We supply plant-breeding and food laboratories, which grind frozen tissue before extraction. They want a cooled bench-top bead mill that takes 24 samples at once and needs no liquid nitrogen.

1. It grinds 24 closed 2 mL tubes, each holding tissue and loose beads. A tube is 40 mm long and 10.8 mm across under a rim of 13 x 1.2 mm. Its cap adds 1 mm and spans 18 mm with the thumb tab.
2. Every tube gets the same treatment: at least 30 strokes a second over at least 30 mm, adjustable down to 20 a second.
3. Samples arrive frozen and stay frozen through a two-minute run. The chamber's wall reaches -40 °C or colder in a 25 °C room, without dry ice.
4. Loading needs no tools, and no cap may open in a run. The lid never drops when let go and shuts with 60 N or less.
5. The machine cannot shake with the lid open, whatever its software does. The lid stays locked until shaking stops, and can be released by hand in a power cut.
6. Frost and melt water stay away from drive and electrics. Surfaces are wiped with detergent or 70% ethanol.
7. It is at most 450 mm wide and 500 mm high when shut. It stands on a bench 750 mm deep, against the wall, and its lid must open there.
8. It is not bolted down and must not creep. Two people lift it: 55 kg at most.
9. It travels by van on its feet, with no transport locks to forget.
10. Mains is 230 V, 50 Hz, through an IEC C14 inlet; protection is IP30.
11. We expect 300 a year, at 3,500 euros or less for parts and labour.
12. The maker is a sheet-metal and machine shop with one refrigeration fitter. No single tool may cost more than 4,000 euros.

The designer's answer:

**Shaking 24 tubes alike**

Equal treatment decides the motion. A swinging arm is simple, but rows of tubes 68 mm apart on an arm of 150 mm sit at 116 and 184 mm from its pivot. If the inner row gets 30 mm, the outer one gets 48. A straight stroke treats all alike. A linear motor would give it, but a kilogram at 30 Hz and 30 mm needs over 500 N at every reversal, and such a motor does not fit the price. I take a crank and a guided crosshead, with a throw of 17 mm: the stroke is 34 mm, fixed by geometry.

The tubes stand in a five-by-five grid at 17 mm pitch, with a clamp stud in place of the middle one. Four by six also gives 24, but its centre lies only 12 mm from four tubes. With 11.1 mm wells and a 12.5 mm stud hole, 0.2 mm of metal would remain; in my grid it is 5.2 mm. The caps are 18 mm across their tabs, more than the pitch, so the tubes are turned 45 degrees.

The block is aluminium, 92 mm square, and milled hollow from below to leave a 12 mm top plate. That keeps it light and lets it cool fast. A padded stainless cover presses on the caps, and a hand nut clamps the cover on the block's boss through a disc spring.

At 2,100 rpm the peak acceleration is 0.017 x 220² x (1 + 17/98) = 965 m/s², or 98 g. Block, tubes and cover weigh about 0.5 kg, so they pull with 480 N. I estimate 700 to 1,100 N of clamping from a hand-tight nut. All that reciprocates weighs about 1.1 kg, which makes 1,060 N; I design for 1,200 N. The push rod's M10 thread relief, 7.8 mm across, sees 25 MPa before preload and notch; its fatigue strength has to be worked out.

The crank is overhung and made in one piece, so the connecting rod slides onto the pin and needs no split cap. The pin's 12 mm seat sees 1,200 x 5 / 170 = 35 MPa at its shoulder. Trebled for the sharp corner that is 105 MPa, and 42CrMo4 stands some 400 MPa in alternating bending. The crosshead runs dry on two PTFE rings in a hard-anodised bore. Its top speed is about 3.8 m/s, and the rings allow 5.

A servo would be compact, but a standard four-pole motor on a frequency inverter costs less and gives 2,100 rpm at 70 Hz, less some slip. In line with the crankshaft, which ends 106 mm from the centre, the 190 mm motor would pass the side cover at 201 mm. A 1:1 toothed belt folds it back beside the crank.

**Keeping the force off the bench**

A counterweight that cancelled the whole vertical force would turn it into a horizontal one. Mine cancels about 45%. The drive stands on its own steel plate on four butyl mounts of 25 N/mm each. With 21 kg on them the resonance is √(100,000/21)/2π = 11 Hz, well below 20 Hz. At speed the drive moves 0.55 x 1.1 x 17/21 = 0.5 mm, which puts roughly 50 N into the base through the rubber's stiffness; its damping adds to that, up to 105 N in all by my estimate.

The motor sits 113 mm in front of the crank and would pull the centre of mass with it, so the drive would rock. A steel ballast plate of 250 x 160 x 25 mm at the rear brings it back. It costs nearly 8 kg, and I pay for that with a cabinet that is mostly aluminium.

Three acetal spools in notches of the plate stop the drive after 3 mm in any direction. They stay clear when it passes resonance, where I estimate 2.3 mm, and are there to hold it in the van, so that there is nothing to lock.

**Cold above, dry below**

Thermoelectric modules would need several stages for -40 °C and reject a lot of heat. A bought, prewired condensing unit gives 90 W at -55 °C. Some 0.3 m² of chamber and lid, mostly behind 20 mm of foam, lets in about 0.3 x 0.025 / 0.02 x 75 = 28 W, so 62 W are left. The lid's thin top takes about 0.04 x 0.025 / 0.006 x 75 = 13 W of that; the opening for the drive and cooling down are still to be calculated. With only one fitter, a ready-made unit also leaves just four pipe joints to braze.

The unit measures 350 x 230 mm. Beside the 250 mm drive plate it would break the width limit, so it lies across the rear with the drive in front. Cooling air passes from side to side through slots 2.4 mm wide, since the back faces a wall.

The chamber is a shallow stainless tray with an 8 mm copper coil soldered round it. It hangs under the deck on eight studs, with nylon spacers and foam in the gap. The push rod has to enter from below. A sliding seal would run at 3.8 m/s on a frosted rod, so I use a silicone diaphragm with a fold that gives the slack for the stroke. A 6 mm weep hole in the fold drains into an ABS pan above the drive, and a hose leads the water out at the rear.

**A deep lid that opens against a wall**

The stud's tip rises to 431 mm, so the lid is a hood; its liner clears the tip by 9 mm. The hinge lies 115 mm in front of the back. Opened to 90 degrees, the lid's top, 108 mm above the hinge, stays 7 mm inside the back.

The lid weighs about 2.9 kg, with its centre some 200 mm in front of the hinge: 5.7 N m. A 150 N gas spring acts on a lever of 54 mm: about 8 N m. So the lid rises when unlocked, and friction washers at the hinges steady it.

A sprung bolt reaches 5 mm past the front of a strike plate on the lid. Two contacts for the shut lid and one for the shot bolt, in series, feed an optocoupler that switches the inverter's safe-torque-off input, outside the controller's software. The bolt springs out again when the lid is open, so with a single lid contact, one that stuck would defeat the wiring. A blade from the side of the lid pushes the bolt back without power.

**Making 300 a year**

A moulded housing would break the tool limit. The housing is laser-cut and powder-coated sheet, folded where needed: steel for the base, aluminium for bulkhead, deck, covers, console and lid, to keep the machine light. Studs and earth tabs that are welded to aluminium are aluminium too. Drip pan and lid liner are vacuum-formed, which asks for draft and round corners. Upright, guide, connecting rod and block are milled; crankshaft and push rod are turned. The diaphragm needs only a simple compression mould.

The condensing unit is bolted down first. The drive is built on its plate and lowered in, then comes the bulkhead with its electrics. The tray is hung under the deck, insulated and lowered with it. The fitter brazes the last two joints, charges and lags the pipes while the rear is open. Rear panel, sample holder, lid, console and side covers follow.

**Against the brief**

1. Tubes: met; 24 wells with 0.3 mm of play. The caps lie close to the block, so tubes are pushed up from below.
2. Stroke: met; 34 mm, or about 33 once the drive's own sway is taken off. Speed: about 35 strokes a second before slip, to be tested under load. 20 a second lies above the mounts' resonance.
3. Cold: to be tested. The chamber has no fan, and I expect the air at only about -30 °C and the samples warmer, unless the block is chilled first. The foam over the lid's hollow is only 6 mm thick. The heat of grinding must be calculated too, to settle whether a fan is needed.
4. Loading: no tools, but the nut takes 19 turns. Caps are to be tested at full speed. The spring, when new, outweighs the lid by 8 to 5.7 N m; when an ageing one must be changed is still to be settled. Shutting the lid is estimated at 47 N, to be tested.
5. Interlock: missed. With the lid open, the wiring drops the inverter's safe-torque-off input whatever the controller does, where a plain enable input would leave the stop to the inverter's own program; that the drive then always stops is to be tested. But holding the lock until standstill relies on the controller, and no test covers every software fault that could let a hand meet the moving tubes. Before release a standstill relay must keep current from the latch while the drive turns; how it senses a motor behind an inverter, its place and its wiring have to be worked out. So has a second optocoupler, since a single one that fails shut would defeat the wiring. Both add cost, as the second lid contact and the inverter's extra input do, and the model has neither yet. Hand release: provided.
6. Water: to be tested, as is the diaphragm's life in the cold. It can be changed from above. Wiping: not shown; 70% ethanol can craze formed ABS, so the lid liner must pass a trial with it or be made of another plastic.
7. Size: met; 409 mm wide over the screw heads, 450 high, 641 deep with the hose, which leaves 109 mm of bench for the mains plug. The lid opens within the back.
8. Creep: to be tested; I expect up to 105 N into the base in running and about 230 N for a moment at resonance, against only some 530 N of weight. If all of those 230 N acted sideways, they would ask for a friction of at least 230/530 = 0.43, which a damp bench may not give: the feet need more grip, or the drive a quicker run through resonance. Mass: to be confirmed on the scales. The parts add up to 54.3 kg; nearly 8 kg of that is ballast, the price of a drive that does not rock. In steel of the same thickness, covers, rear panel, console, deck, bulkhead and inverter bracket would weigh 14.1 kg, which is 14.1 x (1 - 2.7/7.85) = 9.2 kg more than in aluminium: the machine would come to 63.5 kg, and be slightly too heavy even without the ballast. Wiring and paint add about 0.5 kg by my estimate. That makes 54.8 kg and leaves only 0.2 kg for what is still missing under 5, so weight must come off, for instance by pockets in the upright. The stiffness of the aluminium parts has to be checked.
9. Transport: to be tested. A knock to the right falls on one spool alone: 2 g makes 410 N, or 39 MPa in its neck, and 5 g would overload it. It needs a steel core or a second spool beside it before release.
10. Supply: met; the C14 inlet carries 10 A at 230 V, and the machine draws about 3 A. IP30: the vents comply, with 2.4 mm against a 2.5 mm probe; the probe test remains.
11. Cost: not costed; parts and labour have to be priced before release. The standard motor, the bought cooling unit and the folded housing serve it.
12. Tooling: moulds and forming tools are kept small and simple; not costed, so each needs a quote.

design.py (build123d, millimetres) builds the pieces and their assembly, and ends with product, the parts list, where each made piece names the folder of its shop programs. Its other words: bodies: what moves as one, the first standing still; joins: how the copies of a body hold; joints: a tree, each at 0 in the pose drawn; after: joints that move first; holds_by: the pair that keeps a setting, or hand, or load; stops: copies that meet at the end of a range; loops: pins that close a linkage; couples: gears, screws, belts and cables; followers: pushed along until they touch; springs: their two ends; order: each copy with the way it comes from, and how far; show: about six seconds of the product at work; comes_out: pulls right out; tube: a soft hose that may be pinched shut; slings: cloth or cord fast to two bodies; in_place: wound, tied or threaded where it sits; yearly: how many are made in a year; spec: the ratings, loads, sizes and flows of such a product; aside: pushed off its place meanwhile; harnesses: wires and cables with their ends, holds and runs, cut to length. Part 1 of 3:

FILE: design.py
"""Cooled bead mill for 24 tubes of 2 mL. The push rod stands at x = y = 0, at the bottom of its stroke."""
from math import copysign, cos, dist, pi, radians, sin, sqrt, tan

from build123d import *


LOW = (Align.CENTER, Align.CENTER, Align.MIN)
HIGH = (Align.CENTER, Align.CENTER, Align.MAX)
UP, DOWN, LEFT, RIGHT, FRONT, REAR = (0, 0, 1), (0, 0, -1), (-1, 0, 0), (1, 0, 0), (0, -1, 0), (0, 1, 0)
SIDES = (-1, 1)
PITCH = {3: 0.5, 4: 0.7, 5: 0.8, 6: 1, 8: 1.25, 10: 1.5, 12: 1.75}
CLEAR = {3: 3.4, 4: 4.5, 5: 5.5, 6: 6.6}
CLINCH, CLINCH_BODY = {4: 5.4, 5: 6.4, 6: 8.7}, {4: (7.9, 2), 5: (8.7, 2), 6: (11, 4)}  # clinch nuts: hole; diameter and height


def grid(across, along, x=0, y=0):
    return [(x + i * across / 2, y + j * along / 2) for j in SIDES for i in SIDES]


# Cabinet: corners of the front's section as (y, z)
WIDTH, FOOT_D, FOOT_H, FOOT_SINK = 405, 32, 20, 15
BACK = 320  # 630 deep in all
SKIN, FRAME_T, BASE_T, CHEEK_T, CHEEK_R = 1.5, 2, 3, 4, 3
FLANGE = 24
INNER, BASE_TOP = WIDTH / 2 - SKIN, FOOT_H + BASE_T
CONSOLE_X = WIDTH / 2 - CHEEK_T
WALL_X, PAINT = CONSOLE_X - 0.5, 0.3  # room for the paint under the cheeks and in snaps
DECK_Z, DECK_FRONT, CONSOLE_Z, LEAN = 320, -183, 416, 25
WALL_Y = DECK_FRONT - FRAME_T
NOSE, KNEE = (-314, 239), (-251, 118)
SHOULDER = (NOSE[0] + (CONSOLE_Z - NOSE[1]) * tan(radians(LEAN)), CONSOLE_Z)
SHELL, SHELL_RADII = [(DECK_FRONT, CONSOLE_Z), SHOULDER, NOSE, KNEE, (KNEE[0], FOOT_H)], [16, 40, 40]
SCREEN_W, SCREEN_H, SCREEN_UP = 154, 87, 94
SCREEN = Pos(0, *NOSE) * Rot(90 - LEAN, 0, 0) * Pos(0, SCREEN_UP)
SCREEN_STUDS, SCREEN_DEEP = grid(182, 92), SKIN + 1  # its plate seats on the studs' flanges
FEET = grid(334, 518, y=31)
RIB_X, RIB_Y, RIB_L, RIB_H, RIB_T = 189, -155, 170, 12, 8
COVER_TOP = DECK_Z - 2 * FRAME_T
SCREW_ROWS = (FOOT_H + 17, DECK_Z - 15)
COVER_SCREWS_Y, REAR_SCREWS_X, WALL_SCREWS_X = (-160, 60, 295), (-150, 0, 150), (-140, -45, 45, 140)
WALL_SCREW_Y, CHEEK_SCREWS_Z = DECK_FRONT - 15, (55, 215, 375)
VENT, VENT_PITCH, VENT_COUNT, VENT_AT = (2.4, 60), (5, 66), (40, 3), (190, 150)  # IP30

# Chamber
TRAY, TRAY_R, TRAY_T, FLOOR_T, FLOOR_Z = 296, 20, 1, 2, 285
RIM, RIM_GAP, BREAK = 344, 4, (298, 314)
RIM_Z = DECK_Z - FRAME_T - RIM_GAP - TRAY_T
UNDER_Z = FLOOR_Z - FLOOR_T
TRAY_STUDS = grid(326, 160) + grid(160, 326)
GASKET, GASKET_T = (298, 326), 6
MOUTH, CLAMP_D, CLAMP_RIM, CLAMP_T, CLAMP_TAPS = 178, 208, (209, 214), 12, 9
MEMBRANE, MEMBRANE_SQUEEZE, BEADS, BEAD_H, EDGE_R = 1.5, 0.3, (91.5, 101.5), 0.5, 1.5
CLAMP_Z = UNDER_Z - MEMBRANE
CLAMP_SCREWS = [(96.5 * cos(radians(a)), 96.5 * sin(radians(a))) for a in range(15, 360, 60)]
JACKET, JACKET_H, FOAM_DRAFT = 356, 59, 1.5
JACKET_Z = DECK_Z - FRAME_T - JACKET_H
DRIP = [(11, 260), (23, 248), (98, 245), (118, 245), (121, 253), (134, 253)]  # the drip pan's underside as (radius, z)
DRIP_T, DRIP_HOLE, DRIP_PADS = 2, 32, 130
HOSE, OUTLET, DRAIN_AT = (8, 12), (-45, 98, DRIP[2][1]), (-95, 195)
DRAIN = [(*OUTLET[:2], OUTLET[2] - 2), (*OUTLET[:2], 206), (DRAIN_AT[0], BACK - 25, DRAIN_AT[1]), (DRAIN_AT[0], BACK + 12, DRAIN_AT[1])]
PIPE, PIPE_WALL, COIL_Z, TAIL_Y = 8, 0.8, (290, 302), 290
COIL_X, COIL_R = TRAY / 2 + PIPE / 2 + 0.05, TRAY_R + PIPE / 2
CAPILLARY_D, CAPILLARY_WALL, CAPILLARY_R, CAPILLARY_TURNS, CAPILLARY_PITCH, CAPILLARY_LEAD = 2, 0.7, 25, 12, 2.5, 50  # its bore suits the compressor at -55 C
UNIT_Y, SKID_T, DRIER_X, DRIER_TOP, SUCTION_TOP, SUCTION_R, SOCKET, LAGGING_D = 190, 3, -60, 160, 230, 20, 10, 34
UNIT_Z = BASE_TOP + SKID_T
FEED_X, FEED_Z = DRIER_X + CAPILLARY_TURNS * CAPILLARY_PITCH, 236
CAPILLARY_Z = DRIER_TOP - SOCKET + CAPILLARY_LEAD
BED, HANGER_T, HANGER_STUDS = (32, 3, 16), 3, [(-8, -18), (8, -18)]
BED_AT = ((DRIER_X + FEED_X) / 2, TAIL_Y - 2 * CAPILLARY_R - (CAPILLARY_D + BED[1]) / 2, CAPILLARY_Z)
HANGER = Pos(BED_AT[0], BED_AT[1] - BED[1] / 2, DECK_Z - FRAME_T)
COIL = [(FEED_X, TAIL_Y, FEED_Z), (FEED_X, TAIL_Y, COIL_Z[0]), (-COIL_X, TAIL_Y, COIL_Z[0]),
        *[(i * COIL_X, j * COIL_X, COIL_Z[0]) for i, j in ((-1, -1), (1, -1), (1, 1))],
        *[(i * COIL_X, j * COIL_X, COIL_Z[1]) for i, j in ((-1, 1), (-1, -1), (1, -1))],
        (COIL_X, TAIL_Y, COIL_Z[1]), (COIL_X, TAIL_Y, SUCTION_TOP - SOCKET)]
UNIT_SCREWS, FAN_AT, POT_X = grid(150, 210, 55), (-122, 0, 112), 60
TRAY_SENSOR, PROBE_D, PROBE_H, HOT_PIPE = (-120, -120), 5, 33, (-80, -90, 150)

# Lid
LID_FRONT, LID_BACK, LID_TOP, LID_GAP, LID_R, LID_OPEN = -222, 223, 450, 4, 18, 90
LIP_Z, LIP_H, BEVEL = 421, 15, 56
LID_Z, LID_STEP, LID_SEAM = DECK_Z + LID_GAP, DECK_FRONT + 7, LID_TOP - 20
SKIN_LINE = [(LID_BACK, LID_SEAM), (LID_BACK, LID_TOP), (LID_FRONT + BEVEL, LID_TOP), (LID_FRONT, LIP_Z + LIP_H), (LID_FRONT, LIP_Z)]
PAN_LINE = [(LID_FRONT + SKIN, LIP_Z), (LID_STEP, LIP_Z), (LID_STEP, LID_Z), (LID_BACK, LID_Z), (LID_BACK, LID_SEAM)]  # step behind the console
PAN_T = 2
SKIN_RADII, PAN_RADII = [2 * SKIN] * 3, [PAN_T, 2 * PAN_T, LID_R]
HINGE_Y, HINGE_Z = LID_BACK - LID_R, LID_Z + LID_R
LUG_X, LUG_T, LUG_R, LUG_BORE, LUG_SCREWS, RUB_T, DISC_H, DISCS = 128, 8, 12, 10, (-8, 8), 2, 0.8, 5
PIVOT_X, PIVOT_T = LUG_X - LUG_T / 2 - RUB_T, 15
PIVOT_SCREWS = (10, 52)  # above the hinge; the lower takes the gas spring's thrust close to the stiff roll
OPENING, OPENING_R, LINER, LINER_T = 276, 65, 292, 1.6
LINER_Z = LID_Z - 0.1  # glue line
CUP, CUP_H, CUP_R, CUP_DRAFT = 220, 118, 40, 5
STRUT_X, STRUT_ARM, STRUT_REACH, BALL_D, BALL_RISE = -176, 60, 120, 8, 9  # gas spring inside the lid
STRUT_TOP, STRUT_FOOT = Vector(STRUT_X, HINGE_Y, HINGE_Z + STRUT_ARM), Vector(STRUT_X, HINGE_Y - STRUT_REACH, HINGE_Z)
STRUT_LUG, ANCHOR_X, ANCHOR_SCREWS = (STRUT_X - BALL_RISE - LUG_T / 2, STRUT_FOOT.Y), STRUT_X - BALL_RISE - PIVOT_T / 2, (-15, 15)
LUG_HOLES = [(x, y + step) for x, y in ((-LUG_X, HINGE_Y), (LUG_X, HINGE_Y), STRUT_LUG) for step in LUG_SCREWS]
BLOCK_HOLES = [(side * (PIVOT_X - PIVOT_T / 2), LID_BACK, HINGE_Z + z) for side in SIDES for z in PIVOT_SCREWS] + [(ANCHOR_X, LID_BACK, STRUT_TOP.Z + z) for z in ANCHOR_SCREWS]
LOCK_AT, BOLT, LOCK_STROKE, LOCK_SETTING, LOCK_HOLES = (-160, HINGE_Z), 10, 10, 2, [(-22, 0), (22, 0)]
STRIKER_T, REEDS_X, REED_D, MAGNET_D = 2, (40, 56), 6.4, 6  # two reed contacts, since one may stick
STRIKE = Plane((LOCK_AT[0], LID_STEP, LOCK_AT[1]), RIGHT, FRONT).location
BUMPERS = [(side * 178, 302) for side in SIDES]

# Sample holder
BLOCK, BLOCK_H, BLOCK_R, BLOCK_Z, STUD_HOLE = 92, 41, 3, 299, 12.5
BOSS_D = 17  # the cover is screwed down on it
HOLLOW, HOLLOW_R, HOLLOW_H, CORE_D = 87, 8.5, 29, 34  # the block is milled out from below
WELL_D, WELL_PITCH, LEAD_IN = 11.1, 17, 0.5  # tube 2 hole
WELLS = [(i * WELL_PITCH, j * WELL_PITCH) for j in range(-2, 3) for i in range(-2, 3) if i or j]
DOWEL_HOLES, DOWEL_D, DOWEL_HOLE, DOWEL_DEEP, DOWEL_SINK = grid(19, 19), 3, 3.5, 7, 5.5  # it seats any way round
DOWELS = DOWEL_HOLES[::3]
TUBE_RIM, TUBE_CAP = 1.2, 1
COVER, COVER_R, COVER_T, TAB_W, TAB_L, TAB_AT, TAB_RELIEF = 96, 4, 1.5, 15, 25, 31, (1.5, 4)
PAD_T, PAD_SQUEEZE = 3, 1
CAP_Z = BLOCK_Z + BLOCK_H + TUBE_RIM + TUBE_CAP
COVER_Z = CAP_Z + PAD_T - PAD_SQUEEZE
BOSS_H = COVER_Z - BLOCK_Z - BLOCK_H
NUT_Z, NUT_D, NUT_LOBES, NUT_THREAD = COVER_Z + COVER_T, 60, 7, (8, 22)
CLAMP_SPRING = (14.2, 28, 1, 1.2)  # keeps the preload in the cold: bore, outside, thickness, height as fitted (1.8 when free)
KEEPER_D, THRUST_D = 14, 26  # under the nut's hub
STUD_THREAD, STUD_L, PILOT_D = (42, 88), 98, 9.5
STUD_FLATS, TABLE_D, TABLE_T, TABLE_FLATS = (10, 8, 20), 36, 5, 32  # spanner flats: across, from, to
NUT_OFF = 360 * 30  # off the thread after 19 turns, then over the pilot
PLATFORM_Z, FLANGE_D, NECK_D, NECK_R = 270, 46, 16, 3
PLATFORM_H, FLANGE_CONE = BLOCK_Z - PLATFORM_Z, [(FLANGE_D / 2, 1), (18.5, 5)]

# Drive
THROW, LINK, CRANK_Z = 17, 98, 100
MOUNT_H, MOUNTS = 23, grid(190, 100, 6, -5)  # round the drive's centre of mass; 25 high when free
PLATE, TONGUE, EAR, PLATE_T = (250, 151), (112, 260), 44, 10
BALLAST, BALLAST_T, PLATE_BACK = (250, 160), 25, 81
BALLAST_SCREWS = [(x, PLATE_BACK - BALLAST_T / 2) for x in (-112, -40, 40, 112)]
SNUBBERS, SNUB_D, SNUB_NECK, SNUB_GAP, SNUB_TAP = [(-123, 15), (123, 15), (-85, PLATE_BACK - TONGUE[1] + EAR / 2)], 28, 12, 3, (6, 17)
PLATE_Z = BASE_TOP + MOUNT_H
PLATE_TOP = PLATE_Z + PLATE_T
PIN_Z = CRANK_Z - THROW
WRIST_Z = PIN_Z + LINK
GUIDE_BORE, GUIDE_H, GUIDE_T, GUIDE_Z, GUIDE_SCREWS, GUIDE_TAP = 40, 80, 59, WRIST_Z + THROW, grid(44, 50), (6, 16)
UPRIGHT_X, UPRIGHT_T, UPRIGHT_W, UPRIGHT_H, LIP_D, LIP_T = 28, 48, 60, GUIDE_Z + GUIDE_H / 2 - PLATE_TOP, 34, 2
UPRIGHT_SCREWS, RETAINER_SCREWS, RETAINER_T = grid(28, 40, UPRIGHT_X + UPRIGHT_T / 2), grid(42, 42), 3
RETAINER_X = UPRIGHT_X + UPRIGHT_T + 0.1  # the outer rings stand proud, so that the retainer nips them
MAIN, EYE, NEEDLE = (17, 24.4, 40, 12), (12, 18.4, 32, 10), (12, 16, 14)  # 6203, 6201: bore, inner ring, outside, width; HK1214: bore, outside, width
MAIN_X = (UPRIGHT_X + LIP_T, RETAINER_X - MAIN[3])
WEB_X, WEB_T, WEB_R, WEB_FLAT, WEB_TAP, ABUT_D = 10, 16, 26, 10, (5, 11), 22
SPACER, SLEEVE, SPACER_L = (MAIN[0] + 0.2, ABUT_D), (LIP_D, MAIN[2] - 0.2), MAIN_X[1] - MAIN_X[0] - MAIN[3]
WEIGHT_R, WEIGHT_SEAT, WEIGHT_SCREWS = 54, 47.5, (-8, 8)
LINK_T, LINK_W, LINK_EYES, LINK_BLEND = 15, 14, (21, 11.5), 12
EYE_X, EYE_LIP, EYE_GROOVE = -4, 27.5, (33.7, 1.3)  # groove for DIN 472 32 x 1.2
HEAD_D, HEAD_H, HEAD_NECK, HEAD_ABOVE, POCKET, POCKET_TOP, WRIST_L = 39, 48, 20, 38, (18, 31, 6.5), 15, 35
BAND_D, BAND_W, BAND_T, BANDS = 36.9, 9.7, 1.5, (-17, 17)  # guide rings
COLLAR_D, COLLAR_H, SPIGOT_D, COLLAR_BORE = 44, 5, 20, 10.1
ROD_Z, COLLAR_Z = WRIST_Z + HEAD_ABOVE, PLATFORM_Z - COLLAR_H
ROD_D, ROD_L, ROD_FLATS = 16, COLLAR_Z - ROD_Z, (13, 16, 28)
TAIL, TAPPED, RELIEF_D, RELIEF_W = 14, 20, 7.8, 3
PULLEY_X, PULLEY_L, PULLEY_BORE, PULLEY_TEETH, BELT_TEETH, BELT_PITCH = 83, 22.3, 11, 44, 90, 5
BUSH_R = (19 - PULLEY_L * tan(radians(4)), 19)  # taper bush 1108
PULLEY_R = PULLEY_TEETH * BELT_PITCH / 2 / pi - 0.6
CENTRES, MOTOR_H = (BELT_TEETH - PULLEY_TEETH) * BELT_PITCH / 2, 63
MOTOR_Z = PLATE_TOP + MOTOR_H
MOTOR_Y = -sqrt(CENTRES ** 2 - (MOTOR_Z - CRANK_Z) ** 2)
MOTOR_FEET, MOTOR_FOOT_T = grid(80, 100, PULLEY_X - 80, MOTOR_Y), 7  # IEC 63 B3
SHAFT_END = PULLEY_X + 23
MAIN_R, PIN_R = (MAIN[0] + 0.01) / 2, (EYE[0] + 0.01) / 2  # bearing seats m5
MAIN_BORE, EYE_BORE = MAIN[2] - 0.03, EYE[2] - 0.025  # the tight end of N7, for warm aluminium
NEEDLE_BORE, WRIST_BORE = NEEDLE[1] - 0.03, NEEDLE[0] - 0.04
KEY_W, KEY_L, KEY_X, KEY_FLOOR = 4, 16, (PULLEY_X + SHAFT_END) / 2, 3  # DIN 6885
SHAFT_CLIP_D, PIN_CLIP_D, CLIP_W = 16.2, 11.5, 1.1  # grooves for DIN 471 17 x 1 and 12 x 1
SHAFT_RELIEF = (16.8, MAIN_X[0] + MAIN[3] + 2, 18)  # between the seats: diameter, start, length


def tail(length):
    """An M10 end under a shoulder at z = 0, with its chamfer and relief."""
    return [(0, -length), (4, -length), (5, 1 - length), (5, -RELIEF_W), (RELIEF_D / 2, -RELIEF_W), (RELIEF_D / 2, 0)]


def groove(r, d, z, width=CLIP_W):
    return [(r, z), (d / 2, z), (d / 2, z + width), (r, z + width)]


# Turned outlines, as (radius, z)
SHAFT = [(0, WEB_X), (WEB_R, WEB_X), (WEB_R, WEB_X + WEB_T), (ABUT_D / 2, WEB_X + WEB_T), (ABUT_D / 2, MAIN_X[0]), (MAIN_R, MAIN_X[0]),
         *groove(MAIN_R, *SHAFT_RELIEF), *groove(MAIN_R, SHAFT_CLIP_D, RETAINER_X), (MAIN_R, PULLEY_X - 2), (8, PULLEY_X),
         (PULLEY_BORE / 2, PULLEY_X), (PULLEY_BORE / 2, SHAFT_END - 0.5), (5, SHAFT_END), (0, SHAFT_END)]
PIN_CLIP = WEB_X - EYE_X
CRANK_PIN = [(0, 0), (8.5, 0), (8.5, PIN_CLIP - EYE[3]), (PIN_R, PIN_CLIP - EYE[3]), *groove(PIN_R, PIN_CLIP_D, PIN_CLIP),
             (PIN_R, PIN_CLIP + 2.5), (5.7, PIN_CLIP + 3.5), (0, PIN_CLIP + 3.5)]
WRIST_PIN = [(0, 0), (5.6, 0), (NEEDLE[0] / 2, 1), (NEEDLE[0] / 2, WRIST_L), (0, WRIST_L)]
BAND_GROOVES = [(BAND_D, z - BAND_W / 2 - 0.05, BAND_W + 0.1) for z in BANDS]
CROSSHEAD = [(0, -HEAD_H / 2), (HEAD_D / 2, -HEAD_H / 2), *[p for band in BAND_GROOVES for p in groove(HEAD_D / 2, *band)],
             (HEAD_D / 2, HEAD_H / 2), (HEAD_NECK / 2, HEAD_H / 2), (HEAD_NECK / 2, HEAD_ABOVE), (0, HEAD_ABOVE)]
PUSH_ROD = [*tail(TAIL + 4), (ROD_D / 2, 0), (ROD_D / 2, ROD_L), (0, ROD_L)]
COLLAR_TOP = COLLAR_H - MEMBRANE + MEMBRANE_SQUEEZE
COLLAR = [(0, 0), (COLLAR_D / 2, 0), (COLLAR_D / 2, COLLAR_TOP), (SPIGOT_D / 2, COLLAR_TOP), (SPIGOT_D / 2, COLLAR_H), (0, COLLAR_H)]
PLATFORM = [*tail(TAIL + COLLAR_H), (FLANGE_D / 2 - 1, 0), (FLANGE_D / 2, 0.4), *FLANGE_CONE, (NECK_D / 2, FLANGE_CONE[1][1]), (NECK_D / 2, PLATFORM_H - TABLE_T),
            (TABLE_D / 2, PLATFORM_H - TABLE_T), (TABLE_D / 2, PLATFORM_H - 0.5), (TABLE_D / 2 - 0.5, PLATFORM_H), (0, PLATFORM_H)]
STUD = [*tail(TAIL), (6, 0), (6, STUD_THREAD[1] - 1.25), (PILOT_D / 2, STUD_THREAD[1]), (PILOT_D / 2, STUD_L - 0.3), (PILOT_D / 2 - 0.3, STUD_L), (0, STUD_L)]
PELLET_D, PELLET_HOLE, PELLET_AT = 4, 3.9, (0, 1.6, NUT_Z + NUT_THREAD[0] + 3 - BLOCK_Z)  # nylon, which brakes the nut's last three turns
KEEPER = [(STUD_HOLE / 2, 0), (KEEPER_D / 2 - 0.02, 0), (KEEPER_D / 2 - 0.02, 3.5), (7.5, 3.5), (7.5, 4.3), (STUD_HOLE / 2, 4.3)]  # holds the disc spring on the cover
SNUB_GROOVE = (SNUB_NECK, MOUNT_H - SNUB_GAP, PLATE_T + 2 * SNUB_GAP)
SNUBBER = [(0, 0), (SNUB_D / 2, 0), *groove(SNUB_D / 2, *SNUB_GROOVE), (SNUB_D / 2, 41), (0, 41)]
HUB = COLLAR_Z + COLLAR_TOP - CLAMP_Z
FOLDS, FOLD_R = [(SPIGOT_D / 2, HUB), (27, HUB), (50, HUB - 14), (85, 0), (CLAMP_D / 2, 0)], [8, 30, 8]
WEEP_D, WEEP_AT = 6, (31, 37, HUB)  # at the bottom of the fold
REDUCER = [(1.05, -3), (PIPE / 2, -3), (PIPE / 2, 0), (3.15, 0), (3.15, 7.5), (2.65, 8), (1.05, 8)]

# Electrics on the bulkhead's front, as (x, z)
PANEL = Plane((0, WALL_Y, 0), RIGHT, FRONT).location
BOARD, BOARD_T, BOARD_AT, BOARD_HOLES, STANDOFF = (100, 80), 1.6, (-125, 220), (91, 71), 10
STANDS = STANDOFF - FRAME_T
SUPPLY_AT, RELAY_AT, BRACKET_AT, TERMINALS_AT = (-30, 215), (32, 215), (68, 234), (50, 85)
LOCK_FACE, LOCK_STUDS = PANEL * Pos(LOCK_AT), [(LOCK_AT[0] + x, LOCK_AT[1]) for x, _ in LOCK_HOLES]
REEDS_AT = [(LOCK_AT[0] + x, LOCK_AT[1]) for x in REEDS_X]
INVERTER, INVERTER_OUT, BRACKET_HOLES = (72, 143, 122), 42, [(16, -50), (16, 50), (40, 0)]
SUPPLY_HOLES, RELAY_HOLES, INVERTER_HOLES = [(0, -27.5), (0, 27.5)], [(0, -23.8), (0, 23.8)], grid(60, 131)
TERMINALS_HOLES = [(-44, 0), (44, 0)]
GROMMETS, GROMMET_HOLE, BUSH_AT, BUSH_HOLE = [(172, 50), (-150, 130)], 16, (160, 100), (12, 10.8)
WALL_TIES = [(110, 45), (-40, 280), (-62, 335), (45, 335)]
BASE_TIES, INLET_AT, INLET_CUT = [(180, 165), (180, 25), (180, -115), (-165, 30), (-165, -90)], (170, 90), (27.5, 47.5)

# The switch in the bought inlet, about the rocker's pivot: in each pole a sprung plunger tips a contact blade over a knife edge
SWITCH_AT, SWITCH_WELL, SWITCH_FLOOR, POLES = (0, 14, 2), (19.2, 13), -16, (-3.2, 3.2)
ROCKER_W, ROCKER_TILT, ROCKER_HEEL, AXLE_D, AXLE_L = 12.8, 9, (8.2, 3), 1.8, 1
STEM_D, STEM_L, PLUNGER_D, PLUNGER_L, PLUNGER_TRAVEL = 4.6, 10, 2.7, 6, 2
CLICK_WIRE, CLICK_D, CLICK_FREE, CLICK_L, CLICK_RATE = 0.3, 2.6, 10, 6.5, 0.68  # coil spring of 10 turns: wire, outside, free and fitted length, N/mm
BLADE, BLADE_TILT, CONTACT_X, HORN = (18, 4, 0.6), 11, 8, (0.8, 1, 4)
TIP_REACH, TIP_RISE = CLICK_L + PLUNGER_L - PLUNGER_D / 2, PLUNGER_D / 2 + BLADE[2]  # the tip's centre from the pivot, and over the blade's underside
KNIFE_Z = -(TIP_REACH * cos(radians(ROCKER_TILT + BLADE_TILT)) + TIP_RISE) / cos(radians(BLADE_TILT))
ROCKER_STOP = -ROCKER_HEEL[0] * sin(radians(ROCKER_TILT)) - ROCKER_HEEL[1] * cos(radians(ROCKER_TILT))


def at(point, way, across=None):
    return Plane(point, x_dir=across, z_dir=way).location


def along_x(x, y, z):
    """Drive pieces turn about their own z, with y up."""
    return at((x, y, z), RIGHT, REAR)


def about(middle, points):
    return [(middle[0] + x, middle[1] + y) for x, y in points]


def on_panel(middle, x=0, z=0, out=0):
    return (middle[0] + x, WALL_Y - out, middle[1] + z)


def cover_holes(z):
    """A row of screws on the outside of the left, right and rear covers."""
    return [at((side * WIDTH / 2, y, z), (side, 0, 0)) for side in SIDES for y in COVER_SCREWS_Y] + [at((x, BACK, z), REAR) for x in REAR_SCREWS_X]


def behind(depth):
    return at((0, 0, -depth), DOWN)


STANDOFFS, BRACKET_SCREWS = grid(*BOARD_HOLES, *BOARD_AT), about(BRACKET_AT, BRACKET_HOLES)
PANEL_SCREWS = about(RELAY_AT, RELAY_HOLES) + about(TERMINALS_AT, TERMINALS_HOLES)


def strip(corners, t, radii=None):
    """Section of bent sheet: corners and radii lie on one face, the metal to its left."""
    with BuildSketch() as section:
        with BuildLine():
            FilletPolyline(*corners, radius=radii or 2 * t)
            offset(amount=t, side=Side.LEFT)
        make_face()
    return section.sketch


def turned(outline):
    with BuildPart() as piece:
        with BuildSketch(Plane.XZ):
            Polygon(*outline, align=None)
        revolve(axis=Axis.Z)
    return piece.part


def pipe(corners, d, bore, radius):
    with BuildPart() as piece:
        with BuildLine():
            FilletPolyline(*corners, radius=radius)
        with BuildSketch(Plane(corners[0], z_dir=Vector(corners[1]) - Vector(corners[0]))):
            Circle(d / 2)
            Circle(bore / 2, mode=Mode.SUBTRACT)
        sweep()
    return piece.part


def holes(points, d, deep, way=UP):
    """Holes in the piece in hand, to that depth on both sides of each point."""
    with Locations(*[at(p, way) for p in points]):
        Cylinder(d / 2, 2 * deep, mode=Mode.SUBTRACT)


def flats(across, low, high):
    """Two spanner flats on the piece in hand."""
    with Locations((0, 0, low)):
        with GridLocations(0, across + 4, 1, 2):
            Box(across, 4, high - low, align=LOW, mode=Mode.SUBTRACT)


def make_ring(bore, outside, t):
    with BuildPart() as ring:
        Cylinder(outside / 2, t, align=LOW)
        Hole(bore / 2)
    return ring.part


# Cabinet

def make_base():
    """The side flanges run into the corners, and the reliefs are as narrow as the vents, for IP30."""
    flat, front, back = INNER - 2 * BASE_T, WALL_Y + VENT[0], BACK - SKIN
    with BuildPart() as base:
        with BuildSketch(Plane.XZ.offset(-front)):
            add(strip([(-INNER, FLANGE), (-INNER, 0), (INNER, 0), (INNER, FLANGE)], BASE_T))
        extrude(amount=back - PAINT - front, dir=REAR)
        with Locations((0, back, 0)):  # room for the rear bend
            Box(2 * flat, 2 * BASE_T + 2, BASE_T, align=(Align.CENTER, Align.MAX, Align.MIN), mode=Mode.SUBTRACT)
        with BuildSketch(Plane.YZ):
            add(strip([(WALL_Y - 3, 0), (back, 0), (back, FLANGE)], BASE_T))
        extrude(amount=flat - VENT[0], both=True)
        with Locations((0, WALL_Y, 0)):  # tongue under the console
            Box(2 * CONSOLE_X - 1, WALL_Y - KNEE[0] - 2, BASE_T, align=(Align.CENTER, Align.MAX, Align.MIN))
        with Locations(*BASE_TIES):
            with GridLocations(9, 0, 2, 1):
                Box(VENT[0], 6, BASE_T, align=LOW, mode=Mode.SUBTRACT)
        holes(MOUNTS + SNUBBERS, CLEAR[6], BASE_T)
        holes(FEET, CLINCH[5], BASE_T)
        holes(about((0, UNIT_Y), UNIT_SCREWS), CLINCH[6], BASE_T)
        holes([(x, WALL_SCREW_Y) for x in WALL_SCREWS_X], CLINCH[4], BASE_T)
        holes([(0, y, SCREW_ROWS[0] - FOOT_H) for y in COVER_SCREWS_Y], CLINCH[4], INNER, RIGHT)
        holes([(x, back, SCREW_ROWS[0] - FOOT_H) for x in REAR_SCREWS_X], CLINCH[4], BASE_T, REAR)
    return base.part


def make_base_rib():
    """It carries a front foot's load from the tongue to the base's flange."""
    with BuildPart() as rib:
        with BuildSketch(Plane.YZ):
            Trapezoid(RIB_L, RIB_H, 30, rotation=180, align=(Align.CENTER, Align.MIN))
        extrude(amount=RIB_T / 2, both=True)
    return rib.part


def bush_hole(play=0):
    with BuildSketch() as hole:
        Circle((BUSH_HOLE[0] + play) / 2)
        Rectangle(2 * BUSH_HOLE[0], BUSH_HOLE[1] + play, mode=Mode.INTERSECT)
    return hole.sketch


def make_bulkhead():
    top, toe = CONSOLE_Z - SKIN - 0.5, DECK_FRONT - FLANGE
    with BuildPart() as wall:
        with BuildSketch(Plane.YZ):
            add(strip([(toe, BASE_TOP), (DECK_FRONT, BASE_TOP), (DECK_FRONT, top)], FRAME_T))
        extrude(amount=WALL_X - 2 * FRAME_T - 1, both=True)
        with BuildSketch(Plane.XY.offset(top)):
            add(strip([(WALL_X, toe), (WALL_X, DECK_FRONT), (-WALL_X, DECK_FRONT), (-WALL_X, toe)], FRAME_T))
        extrude(amount=top - BASE_TOP - 2 * FRAME_T - 1, dir=DOWN)
        with BuildSketch(Plane(PANEL)):
            for d, points in ((CLINCH[4], PANEL_SCREWS + BRACKET_SCREWS), (4.2, STANDOFFS), (4, LOCK_STUDS), (GROMMET_HOLE, GROMMETS), (REED_D + PAINT, REEDS_AT),
                              (CLEAR[3], about(SUPPLY_AT, SUPPLY_HOLES)), (CLEAR[4], [(x, SCREW_ROWS[1]) for x in WALL_SCREWS_X])):
                with Locations(*points):
                    Circle(d / 2)
            with Locations(BUSH_AT):
                add(bush_hole(PAINT))
            with Locations(LOCK_AT):  # the lock's flange covers it
                Rectangle(BOLT + 2, BOLT + 2 * LOCK_SETTING + 1)
            with Locations(*WALL_TIES):
                with GridLocations(0, 8, 1, 2):
                    Rectangle(6, 2.4)
            with Locations((-85, 85), (-135, 283)):  # air for the electrics
                with GridLocations(6, 0, 14, 1):
                    SlotOverall(28, VENT[0], rotation=90)
        extrude(amount=-FRAME_T, mode=Mode.SUBTRACT)
        holes([(x, WALL_SCREW_Y, BASE_TOP) for x in WALL_SCREWS_X], CLEAR[4], FRAME_T)
        holes([(0, WALL_SCREW_Y, z) for z in CHEEK_SCREWS_Z], CLINCH[4], CONSOLE_X, RIGHT)
    return wall.part


def make_inverter_bracket():
    with BuildPart() as bracket:
        with BuildSketch(Plane.XZ):
            add(strip([(-FRAME_T, INVERTER_OUT + INVERTER[0] / 2 + 1), (-FRAME_T, 0), (BRACKET_HOLES[-1][0] + 10, 0)], FRAME_T))
        extrude(amount=INVERTER[1] / 2 + 1, both=True)
        holes(BRACKET_HOLES, CLEAR[4], FRAME_T)
        holes([(0, y, INVERTER_OUT + z) for z, y in INVERTER_HOLES], CLINCH[4], FRAME_T, RIGHT)
    return bracket.part


def make_deck():
    """The side flanges run into the corners, beside reliefs one thickness wide, for IP30."""
    flat, back, relief = INNER - 2 * FRAME_T, BACK - SKIN, 2 * FRAME_T + 1
    with BuildPart() as deck:
        with BuildSketch(Plane.XZ.offset(-DECK_FRONT - PAINT)):
            add(strip([(INNER, -FLANGE), (INNER, 0), (-INNER, 0), (-INNER, -FLANGE)], FRAME_T))
        extrude(amount=back - DECK_FRONT - 2 * PAINT, dir=REAR)
        with Locations((0, DECK_FRONT), (0, back)):  # room for the front and rear bends
            Box(2 * flat, 2 * relief, FRAME_T, align=HIGH, mode=Mode.SUBTRACT)
        with BuildSketch(Plane.YZ):
            add(strip([(back, -FLANGE), (back, 0), (DECK_FRONT, 0), (DECK_FRONT, -FLANGE)], FRAME_T))
        extrude(amount=flat - FRAME_T, both=True)
        with BuildSketch():
            RectangleRounded(TRAY, TRAY, TRAY_R)
        extrude(amount=-FRAME_T, mode=Mode.SUBTRACT)
        holes(LUG_HOLES, CLEAR[4], FRAME_T)
        row = SCREW_ROWS[1] - DECK_Z
        holes([(0, y, row) for y in COVER_SCREWS_Y], CLINCH[4], INNER, RIGHT)
        holes([(x, back, row) for x in REAR_SCREWS_X] + [(x, DECK_FRONT, row) for x in WALL_SCREWS_X], CLINCH[4], FRAME_T, REAR)
    return deck.part


def make_front_shell():
    with BuildPart() as shell:
        with BuildSketch(Plane.YZ):
            add(strip(SHELL, SKIN, SHELL_RADII))
        extrude(amount=CONSOLE_X, both=True)
        with BuildSketch(Plane(SCREEN)):
            Rectangle(SCREEN_W, SCREEN_H)
        extrude(amount=2 * SKIN, both=True, mode=Mode.SUBTRACT)
    return shell.part


def make_cheek(side):
    with BuildPart() as cheek:
        with BuildSketch(Plane.YZ):
            with BuildLine():
                FilletPolyline(*SHELL, radius=SHELL_RADII)
                Polyline(SHELL[-1], (DECK_FRONT, FOOT_H), SHELL[0])
            make_face()
        extrude(amount=CHEEK_T, dir=(side, 0, 0))
        outside = cheek.faces().sort_by(lambda face: side * face.center().X)[-1]
        fillet(outside.edges().sort_by(Axis.Y)[:-1], CHEEK_R)
        holes([(0, WALL_SCREW_Y, z) for z in CHEEK_SCREWS_Z], CLEAR[4], CHEEK_T, RIGHT)
    return cheek.part


def make_side_cover():
    with BuildPart() as cover:
        with BuildSketch(Plane.YZ):
            with Locations((BACK, FOOT_H)):
                Rectangle(BACK - DECK_FRONT - 0.5, COVER_TOP - FOOT_H, align=(Align.MAX, Align.MIN))
            fillet(vertices(), 2)
            with Locations(*[(y, z) for y in COVER_SCREWS_Y for z in SCREW_ROWS]):
                Circle(CLEAR[4] / 2, mode=Mode.SUBTRACT)
            with Locations(VENT_AT):
                with GridLocations(*VENT_PITCH, *VENT_COUNT):
                    SlotOverall(VENT[1], VENT[0], rotation=90, mode=Mode.SUBTRACT)
        extrude(amount=SKIN / 2, both=True)
    return cover.part


def make_rear_panel():
    with BuildPart() as panel:
        with BuildSketch(Plane.XZ):
            with Locations((0, FOOT_H)):
                Rectangle(2 * INNER - 1, COVER_TOP - FOOT_H, align=(Align.CENTER, Align.MIN))
            fillet(vertices(), 2)
            with Locations(*[(x, z) for x in REAR_SCREWS_X for z in SCREW_ROWS]):
                Circle(CLEAR[4] / 2, mode=Mode.SUBTRACT)
            with Locations(INLET_AT):
                Rectangle(*INLET_CUT, mode=Mode.SUBTRACT)
            with Locations(DRAIN_AT):
                Circle(GROMMET_HOLE / 2, mode=Mode.SUBTRACT)
        extrude(amount=SKIN)
    return panel.part


def make_lug(bore=LUG_BORE):
    rise = HINGE_Z - DECK_Z
    with BuildPart() as lug:
        with BuildSketch(Plane.YZ) as side:
            Rectangle(46, 3, align=(Align.CENTER, Align.MIN))
            Rectangle(2 * LUG_R, rise, align=(Align.CENTER, Align.MIN))
            fillet(side.vertices().group_by(Axis.Y)[1].sort_by(Axis.X)[1:3], 10)
            with Locations((0, rise)):
                Circle(LUG_R)
                Circle(bore / 2, mode=Mode.SUBTRACT)
        extrude(amount=LUG_T / 2, both=True)
        holes([(0, y) for y in LUG_SCREWS], 4, 10)
    return lug.part


def make_strut_lug():
    return make_lug(6)  # tapped for the ball stud


# Chamber

def make_tray_floor():
    with BuildPart() as floor:
        with BuildSketch():
            RectangleRounded(TRAY, TRAY, TRAY_R)
            Circle(MOUTH / 2, mode=Mode.SUBTRACT)
        extrude(amount=FLOOR_T)
        fillet(floor.faces().sort_by(Axis.Z)[0].inner_wires()[0].edges(), EDGE_R)  # the diaphragm rolls on it
        holes(CLAMP_SCREWS, CLEAR[4], FLOOR_T)
        holes([TRAY_SENSOR], PROBE_D + 0.3, FLOOR_T)
    return floor.part


def make_frame(inside, outside, t, studs=()):
    """A square frame whose corners follow the tray's: wall, rim, thermal break and gasket."""
    with BuildPart() as frame:
        with BuildSketch():
            RectangleRounded(outside, outside, TRAY_R + (outside - TRAY) / 2)
            RectangleRounded(inside, inside, TRAY_R + (inside - TRAY) / 2, mode=Mode.SUBTRACT)
        extrude(amount=t)
        if studs:
            holes(studs, CLEAR[5], t)
    return frame.part


def make_tray_wall():
    return make_frame(TRAY - 2 * TRAY_T, TRAY, RIM_Z - FLOOR_Z)


def make_tray_rim():
    return make_frame(TRAY - 2 * TRAY_T, RIM, TRAY_T, TRAY_STUDS)


def make_thermal_break():
    """Foam that seals the gap between rim and deck; spacers take the nuts' force."""
    return make_frame(*BREAK, GASKET_T)


def make_gasket():
    return make_frame(*GASKET, GASKET_T)


def make_clamp_ring():
    with BuildPart() as ring:
        Cylinder(CLAMP_RIM[1] / 2, CLAMP_T, align=HIGH)
        CounterBoreHole(MOUTH / 2, CLAMP_RIM[0] / 2, MEMBRANE)  # the rim seats on the floor and sets the squeeze
        fillet(ring.edges().filter_by(GeomType.CIRCLE).group_by(SortBy.RADIUS)[0].sort_by(Axis.Z)[-1], EDGE_R)
        holes(CLAMP_SCREWS, 4, CLAMP_TAPS)  # blind, so that no water passes
    return ring.part


def make_diaphragm():
    """It sags in a fold, which gives the slack for the stroke and drains the tray into the drip pan."""
    with BuildPart() as diaphragm:
        with BuildSketch(Plane.XZ):
            add(strip(FOLDS, MEMBRANE, FOLD_R))
            with Locations(*[(r, MEMBRANE + BEAD_H) for r in BEADS]):  # sealing beads on both sides of the screws
                Circle(0.8, align=(Align.CENTER, Align.MAX))
        revolve(axis=Axis.Z)
        holes(CLAMP_SCREWS, CLEAR[4], MEMBRANE)
        holes([WEEP_AT], WEEP_D, 10)
    return diaphragm.part


def make_evaporator():
    return pipe(COIL, PIPE, PIPE - 2 * PIPE_WALL, COIL_R)


def make_reducer():
    return turned(REDUCER)


def make_capillary():
    with BuildPart() as capillary:
        with BuildLine():
            coil = Helix(CAPILLARY_PITCH, CAPILLARY_TURNS * CAPILLARY_PITCH, CAPILLARY_R)
            Line(coil @ 0 - (0, CAPILLARY_LEAD), coil @ 0)
            Line(coil @ 1, coil @ 1 + (0, CAPILLARY_LEAD))
        with BuildSketch(Plane((CAPILLARY_R, -CAPILLARY_LEAD), z_dir=REAR)):
            Circle(CAPILLARY_D / 2)
            Circle(CAPILLARY_D / 2 - CAPILLARY_WALL, mode=Mode.SUBTRACT)
        sweep()
    return capillary.part


def make_capillary_hanger():
    with BuildPart() as hanger:
        with BuildSketch(Plane.YZ):
            add(strip([(0, CAPILLARY_Z - BED[2] / 2 - HANGER.position.Z), (0, 0), (-28, 0)], HANGER_T))
        extrude(amount=BED[0] / 2, both=True)
        holes(HANGER_STUDS, 6, HANGER_T)
    return hanger.part


def tub(size, floor):
    with BuildPart() as form:
        with BuildSketch(Plane.XY.offset(JACKET_H)):
            RectangleRounded(size, size, TRAY_R + (size - TRAY) / 2)
        extrude(amount=floor - JACKET_H, taper=FOAM_DRAFT)
    return form.part


def make_tray_jacket():
    floor = UNDER_Z - JACKET_Z
    with BuildPart() as jacket:
        add(tub(JACKET, 0))
        add(tub(2 * COIL_X + PIPE + 2.4, floor), mode=Mode.SUBTRACT)  # room for the coil
        add(tub(RIM + 1.5, RIM_Z - 7 - JACKET_Z), mode=Mode.SUBTRACT)  # room for rim and nuts
        with BuildSketch(Plane.XY.offset(JACKET_H)):  # ways out for the coil's tails
            with Locations(*[(side * (COIL_X - 1), TRAY / 2) for side in SIDES]):
                Rectangle(PIPE + 8, 70)
        extrude(amount=floor - JACKET_H, taper=FOAM_DRAFT, mode=Mode.SUBTRACT)
        ledge = floor - CLAMP_T - 3  # it lags the clamp ring, which drops on it when the diaphragm is changed
        for place, r in (((0, 0, ledge), CLAMP_RIM[1] / 2 + 1), ((0, 0), MOUTH / 2), (TRAY_SENSOR, 7)):
            with Locations(place):
                Cone(r, r + 1, floor, align=LOW, mode=Mode.SUBTRACT)
        with PolarLocations(DRIP_PADS, 6):  # the diaphragm breathes between these pads
            Cone(11, 12, JACKET_Z - DRIP[-1][1] - DRIP_T, align=HIGH)
    return jacket.part


def make_drip_pan():
    """It roofs the drive: what drains from the tray or drips from diaphragm and collar runs to its gutter."""
    with BuildPart() as pan:
        with BuildSketch(Plane.XZ):
            add(strip(DRIP, DRIP_T))
        revolve(axis=Axis.Z)
        holes([(0, 0, DRIP[0][1])], DRIP_HOLE, 10)
        holes([OUTLET], HOSE[0] - 2, DRIP_T)
    return pan.part


# Lid

def make_lid_skin():
    with BuildPart() as skin:
        with BuildSketch(Plane.YZ):
            add(strip(SKIN_LINE, SKIN, SKIN_RADII))
        extrude(amount=WIDTH / 2, both=True)
    return skin.part


def make_lid_pan():
    with BuildPart() as pan:
        with BuildSketch(Plane.YZ):
            add(strip(PAN_LINE, PAN_T, PAN_RADII))
        extrude(amount=WIDTH / 2, both=True)
        with BuildSketch(Plane.XY.offset(LID_Z)):
            RectangleRounded(OPENING, OPENING, OPENING_R)
        extrude(amount=PAN_T, mode=Mode.SUBTRACT)
        with Locations(*[(side * LUG_X, HINGE_Y - 32, HINGE_Z + 20) for side in SIDES]):  # slots for the lugs
            Box(LUG_T + 4, 60, 60, align=(Align.CENTER, Align.MIN, Align.MAX), mode=Mode.SUBTRACT)
        with BuildSketch(Plane.YZ.offset(STRUT_X)):  # slot for the gas spring and its lug
            Polygon((STRUT_FOOT.Y - 25, LID_Z), (HINGE_Y + 15, LID_Z), (HINGE_Y, HINGE_Z), (STRUT_FOOT.Y - 25, HINGE_Z), align=None)
        extrude(amount=9.5, both=True, mode=Mode.SUBTRACT)
        with Locations((*STRUT_LUG, LID_Z)):
            Box(LUG_T + 7, 50, PAN_T, align=LOW, mode=Mode.SUBTRACT)
        holes(BLOCK_HOLES, CLEAR[5], PAN_T, REAR)
        with BuildSketch(Plane(STRIKE)):
            Rectangle(BOLT + 6, BOLT + 4)
            with Locations(*LOCK_HOLES):
                Circle(CLINCH[4] / 2)
        extrude(amount=-PAN_T, mode=Mode.SUBTRACT)
    return pan.part


def make_lid_cheek():
    with BuildPart() as cheek:
        with BuildSketch(Plane.YZ):
            with BuildLine():
                FilletPolyline(*SKIN_LINE, radius=SKIN_RADII)
                FilletPolyline(SKIN_LINE[-1], *PAN_LINE[1:], radius=PAN_RADII)
            make_face()
            add([strip(SKIN_LINE, SKIN, SKIN_RADII), strip(PAN_LINE, PAN_T, PAN_RADII)], mode=Mode.SUBTRACT)
        extrude(amount=SKIN / 2, both=True)
        holes([(0, HINGE_Y, HINGE_Z)], 22, SKIN, RIGHT)  # way in for the hinge bolt
    return cheek.part


def make_hinge_block():
    back = LID_R - PAN_T
    with BuildPart() as block:
        with BuildSketch(Plane.YZ):
            Polygon((-12, -11), (8, -11), (back, 2), (back, 60), (-6, 60), (-12, 12), align=None)
        extrude(amount=PIVOT_T / 2, both=True)
        holes([(0, 0, 0)], 8, PIVOT_T, RIGHT)
        holes([(0, back, z) for z in PIVOT_SCREWS], 5, 15, REAR)
    return block.part


def make_strut_block():
    back = LID_R - PAN_T
    with BuildPart() as block:
        with BuildSketch(Plane.YZ):
            with Locations((back, 0)):
                RectangleRounded(26, 44, 2, align=(Align.MAX, Align.CENTER))
        extrude(amount=PIVOT_T / 2, both=True)
        holes([(0, 0, 0)], 6, PIVOT_T, RIGHT)
        holes([(0, back, z) for z in ANCHOR_SCREWS], 5, 15, REAR)
    return block.part


def cup(inset):
    """The liner's hollow, which clears the stud at the top of its stroke."""
    with BuildPart() as form:
        with BuildSketch(Plane.XY.offset(-LINER_T)):
            RectangleRounded(CUP - 2 * inset, CUP - 2 * inset, CUP_R - inset)
        extrude(amount=CUP_H + LINER_T - inset, taper=CUP_DRAFT)
        fillet(form.edges().group_by(Axis.Z)[-1], 15 - inset)
    return form.part


def make_lid_liner():
    with BuildPart() as liner:
        with BuildSketch():
            RectangleRounded(LINER, LINER, TRAY_R - 2)
        extrude(amount=-LINER_T)
        add(cup(0))
        add(cup(LINER_T), mode=Mode.SUBTRACT)
    return liner.part


def make_lid_foam():
    with BuildPart() as foam:
        with BuildSketch():
            RectangleRounded(OPENING - 2, OPENING - 2, OPENING_R - 1)
        extrude(amount=LID_TOP - SKIN - LID_Z, taper=FOAM_DRAFT)
        add(cup(-0.3), mode=Mode.SUBTRACT)
    return foam.part


def make_striker():
    """A plate on the lid's step: its lower edge pushes the bolt back, which then springs into the window."""
    with BuildPart() as striker:
        with BuildSketch():
            with Locations((17, 0)):
                RectangleRounded(94, 2 * (LOCK_AT[1] - LID_Z), 3)
            with Locations((0, -BOLT / 2 - 0.1)):
                Rectangle(BOLT + 4, BOLT + 2, align=(Align.CENTER, Align.MIN), mode=Mode.SUBTRACT)
        extrude(amount=STRIKER_T)
        holes(LOCK_HOLES, CLEAR[4], STRIKER_T)
        holes([(x, 0) for x in REEDS_X], MAGNET_D + 0.2, STRIKER_T)
    return striker.part

# Drive

def make_drive_plate():
    with BuildPart() as plate:
        with BuildSketch():
            with Locations((0, PLATE_BACK)):
                for size in (PLATE, TONGUE):
                    Rectangle(*size, align=(Align.CENTER, Align.MAX))
            with Locations((SNUBBERS[-1][0] - SNUB_GAP, SNUBBERS[-1][1])):
                Rectangle(EAR, EAR, align=(Align.MIN, Align.CENTER))
            fillet(vertices(), 8)
            with Locations((WEB_X + WEB_T / 2, 0)):  # the counterweight dips in here
                RectangleRounded(WEB_T + 4, 70, 3, mode=Mode.SUBTRACT)
            with Locations(*MOTOR_FEET):  # slots to tighten the belt, which hold the bolts' square necks
                SlotOverall(15, 7.1, rotation=90, mode=Mode.SUBTRACT)
            with Locations(*[(x + copysign(10, x), y) for x, y in SNUBBERS]):
                SlotCenterToCenter(20, SNUB_NECK + 2 * SNUB_GAP, mode=Mode.SUBTRACT)
        extrude(amount=PLATE_T)
        holes(MOUNTS + UPRIGHT_SCREWS + BALLAST_SCREWS, CLEAR[6], PLATE_T)
    return plate.part


def make_snubber():
    """A spool in a notch of the drive plate, which limits its travel every way, in transport too."""
    with BuildPart() as snubber:
        add(turned(SNUBBER))
        holes([(0, 0)], *SNUB_TAP)
    return snubber.part


def make_ballast():
    """It balances the motor, so that the drive's centre of mass lies near the push rod's line."""
    with BuildPart() as ballast:
        with BuildSketch(Plane.XZ.offset(-PLATE_BACK)):
            RectangleRounded(*BALLAST, 5, align=(Align.CENTER, Align.MIN))
        extrude(amount=BALLAST_T)
        holes(BALLAST_SCREWS, 6, 14)
    return ballast.part


def make_upright():
    foot = PLATE_TOP - CRANK_Z
    with BuildPart() as upright:
        with Locations((0, foot)):
            Box(UPRIGHT_W, UPRIGHT_H, UPRIGHT_T, align=(Align.CENTER, Align.MIN, Align.MIN))
        with Locations((0, 0, UPRIGHT_T)):
            CounterBoreHole(LIP_D / 2, MAIN_BORE / 2, UPRIGHT_T - LIP_T)
        chamfer(upright.edges().filter_by(GeomType.CIRCLE).sort_by(Axis.Z)[-1], LEAD_IN)
        holes([(*p, UPRIGHT_T) for p in RETAINER_SCREWS], 4, 13)
        holes(about((0, GUIDE_Z - CRANK_Z), GUIDE_SCREWS), CLEAR[6], UPRIGHT_T)
        holes([(y, foot, x - UPRIGHT_X) for x, y in UPRIGHT_SCREWS], 6, 16, REAR)
    return upright.part


def make_guide():
    """The crosshead runs dry in its hard-anodised bore, as the piston of an oil-free compressor does."""
    with BuildPart() as guide:
        with Locations((UPRIGHT_X, 0)):
            Box(GUIDE_T, UPRIGHT_W, GUIDE_H, align=(Align.MAX, Align.CENTER, Align.CENTER))
        Hole(GUIDE_BORE / 2)
        chamfer(guide.edges().filter_by(GeomType.CIRCLE).sort_by(Axis.Z)[0], 2 * LEAD_IN)
        holes([(UPRIGHT_X, *p) for p in GUIDE_SCREWS], *GUIDE_TAP, RIGHT)
    return guide.part


def make_key():
    with BuildPart() as key:
        with BuildSketch(Plane((0, KEY_FLOOR, KEY_X), UP, REAR)):
            SlotOverall(KEY_L, KEY_W)
        extrude(amount=KEY_W)
    return key.part


def make_crankshaft():
    with BuildPart() as shaft:
        add(turned(SHAFT))
        with Locations(at((0, -THROW, WEB_X), DOWN)):
            add(turned(CRANK_PIN))
        with Locations((0, WEB_FLAT, WEB_X)):  # seat of the counterweight
            Box(2 * WEB_R, WEB_R, WEB_T + 2, align=(Align.CENTER, Align.MIN, Align.MIN), mode=Mode.SUBTRACT)
        holes([(x, WEB_FLAT, WEB_X + WEB_T / 2) for x in WEIGHT_SCREWS], *WEB_TAP, REAR)
        add(make_key(), mode=Mode.SUBTRACT)
    return shaft.part


def make_counterweight():
    with BuildPart() as weight:
        with BuildSketch():
            Circle(WEIGHT_R)
            with Locations((0, WEB_FLAT)):
                Rectangle(2 * WEIGHT_R, WEIGHT_SEAT - WEB_FLAT, align=(Align.CENTER, Align.MIN), mode=Mode.INTERSECT)
            fillet(vertices(), 3)
        extrude(amount=WEB_T)
        holes([(x, 0, WEB_T / 2) for x in WEIGHT_SCREWS], CLEAR[5], WEIGHT_R, REAR)
    return weight.part


def make_bearing_spacer():
    return make_ring(*SPACER, SPACER_L)


def make_bearing_sleeve():
    return make_ring(*SLEEVE, SPACER_L)


def make_wrist_pin():
    return turned(WRIST_PIN)


def make_connecting_rod():
    with BuildPart() as rod:
        with BuildSketch() as plan:
            Rectangle(LINK_W, LINK, align=(Align.CENTER, Align.MIN))
            for y, r in zip((0, LINK), LINK_EYES):
                with Locations((0, y)):
                    Circle(r)
            fillet(plan.vertices().filter_by_position(Axis.X, -LINK_W / 2 - 1, LINK_W / 2 + 1), LINK_BLEND)
        extrude(amount=LINK_T / 2, both=True)
        with Locations((0, 0, EYE_X)):  # the big end lies between a lip and a circlip; the small end floats on its pin
            Hole(EYE_LIP / 2)
            Cylinder(EYE_BORE / 2, 2 * EYE[3], mode=Mode.SUBTRACT)
            Cylinder(EYE_GROOVE[0] / 2, EYE_GROOVE[1], align=HIGH, mode=Mode.SUBTRACT)
        holes([(0, LINK)], NEEDLE_BORE, LINK_T)
        chamfer(rod.faces().sort_by(Axis.Z)[0].inner_wires().edges(), LEAD_IN)
    return rod.part


def make_crosshead():
    with BuildPart() as head:
        add(turned(CROSSHEAD))
        with BuildSketch(Plane.XY.offset(POCKET_TOP)):
            RectangleRounded(*POCKET)
        extrude(amount=-HEAD_H, mode=Mode.SUBTRACT)
        holes([(0, 0)], WRIST_BORE, HEAD_D, RIGHT)
        holes([(0, 0, HEAD_ABOVE)], 10, HEAD_ABOVE - POCKET_TOP)
    return head.part


def make_bearing_retainer():
    with BuildPart() as retainer:
        with BuildSketch():
            RectangleRounded(56, 56, 7)
            Circle(LIP_D / 2, mode=Mode.SUBTRACT)
        extrude(amount=RETAINER_T)
        holes(RETAINER_SCREWS, CLEAR[4], RETAINER_T)
    return retainer.part


def make_push_rod():
    with BuildPart() as rod:
        add(turned(PUSH_ROD))
        flats(*ROD_FLATS)
        holes([(0, 0, ROD_L)], 10, TAPPED)
    return rod.part


def make_rod_collar():
    """The platform seats on its spigot, which sets the squeeze of the diaphragm's hub."""
    with BuildPart() as collar:
        add(turned(COLLAR))
        fillet(collar.edges().filter_by(GeomType.CIRCLE).group_by(SortBy.RADIUS)[-1].sort_by(Axis.Z)[-1], EDGE_R)
        Hole(COLLAR_BORE / 2)
    return collar.part


# Sample holder

def make_platform():
    with BuildPart() as platform:
        add(turned(PLATFORM))
        fillet(platform.edges().filter_by(GeomType.CIRCLE).filter_by(lambda edge: abs(edge.radius - NECK_D / 2) < 0.01), NECK_R)
        flats(TABLE_FLATS, PLATFORM_H - TABLE_T, PLATFORM_H)
        holes([(0, 0, PLATFORM_H)], 10, TAPPED)
        holes([(*p, PLATFORM_H) for p in DOWELS], DOWEL_D, TABLE_T)
    return platform.part


def make_stud():
    with BuildPart() as stud:
        add(turned(STUD))
        flats(*STUD_FLATS)
        with Locations(at(PELLET_AT, REAR)):
            Cylinder(PELLET_HOLE / 2, 6, align=LOW, mode=Mode.SUBTRACT)
    return stud.part
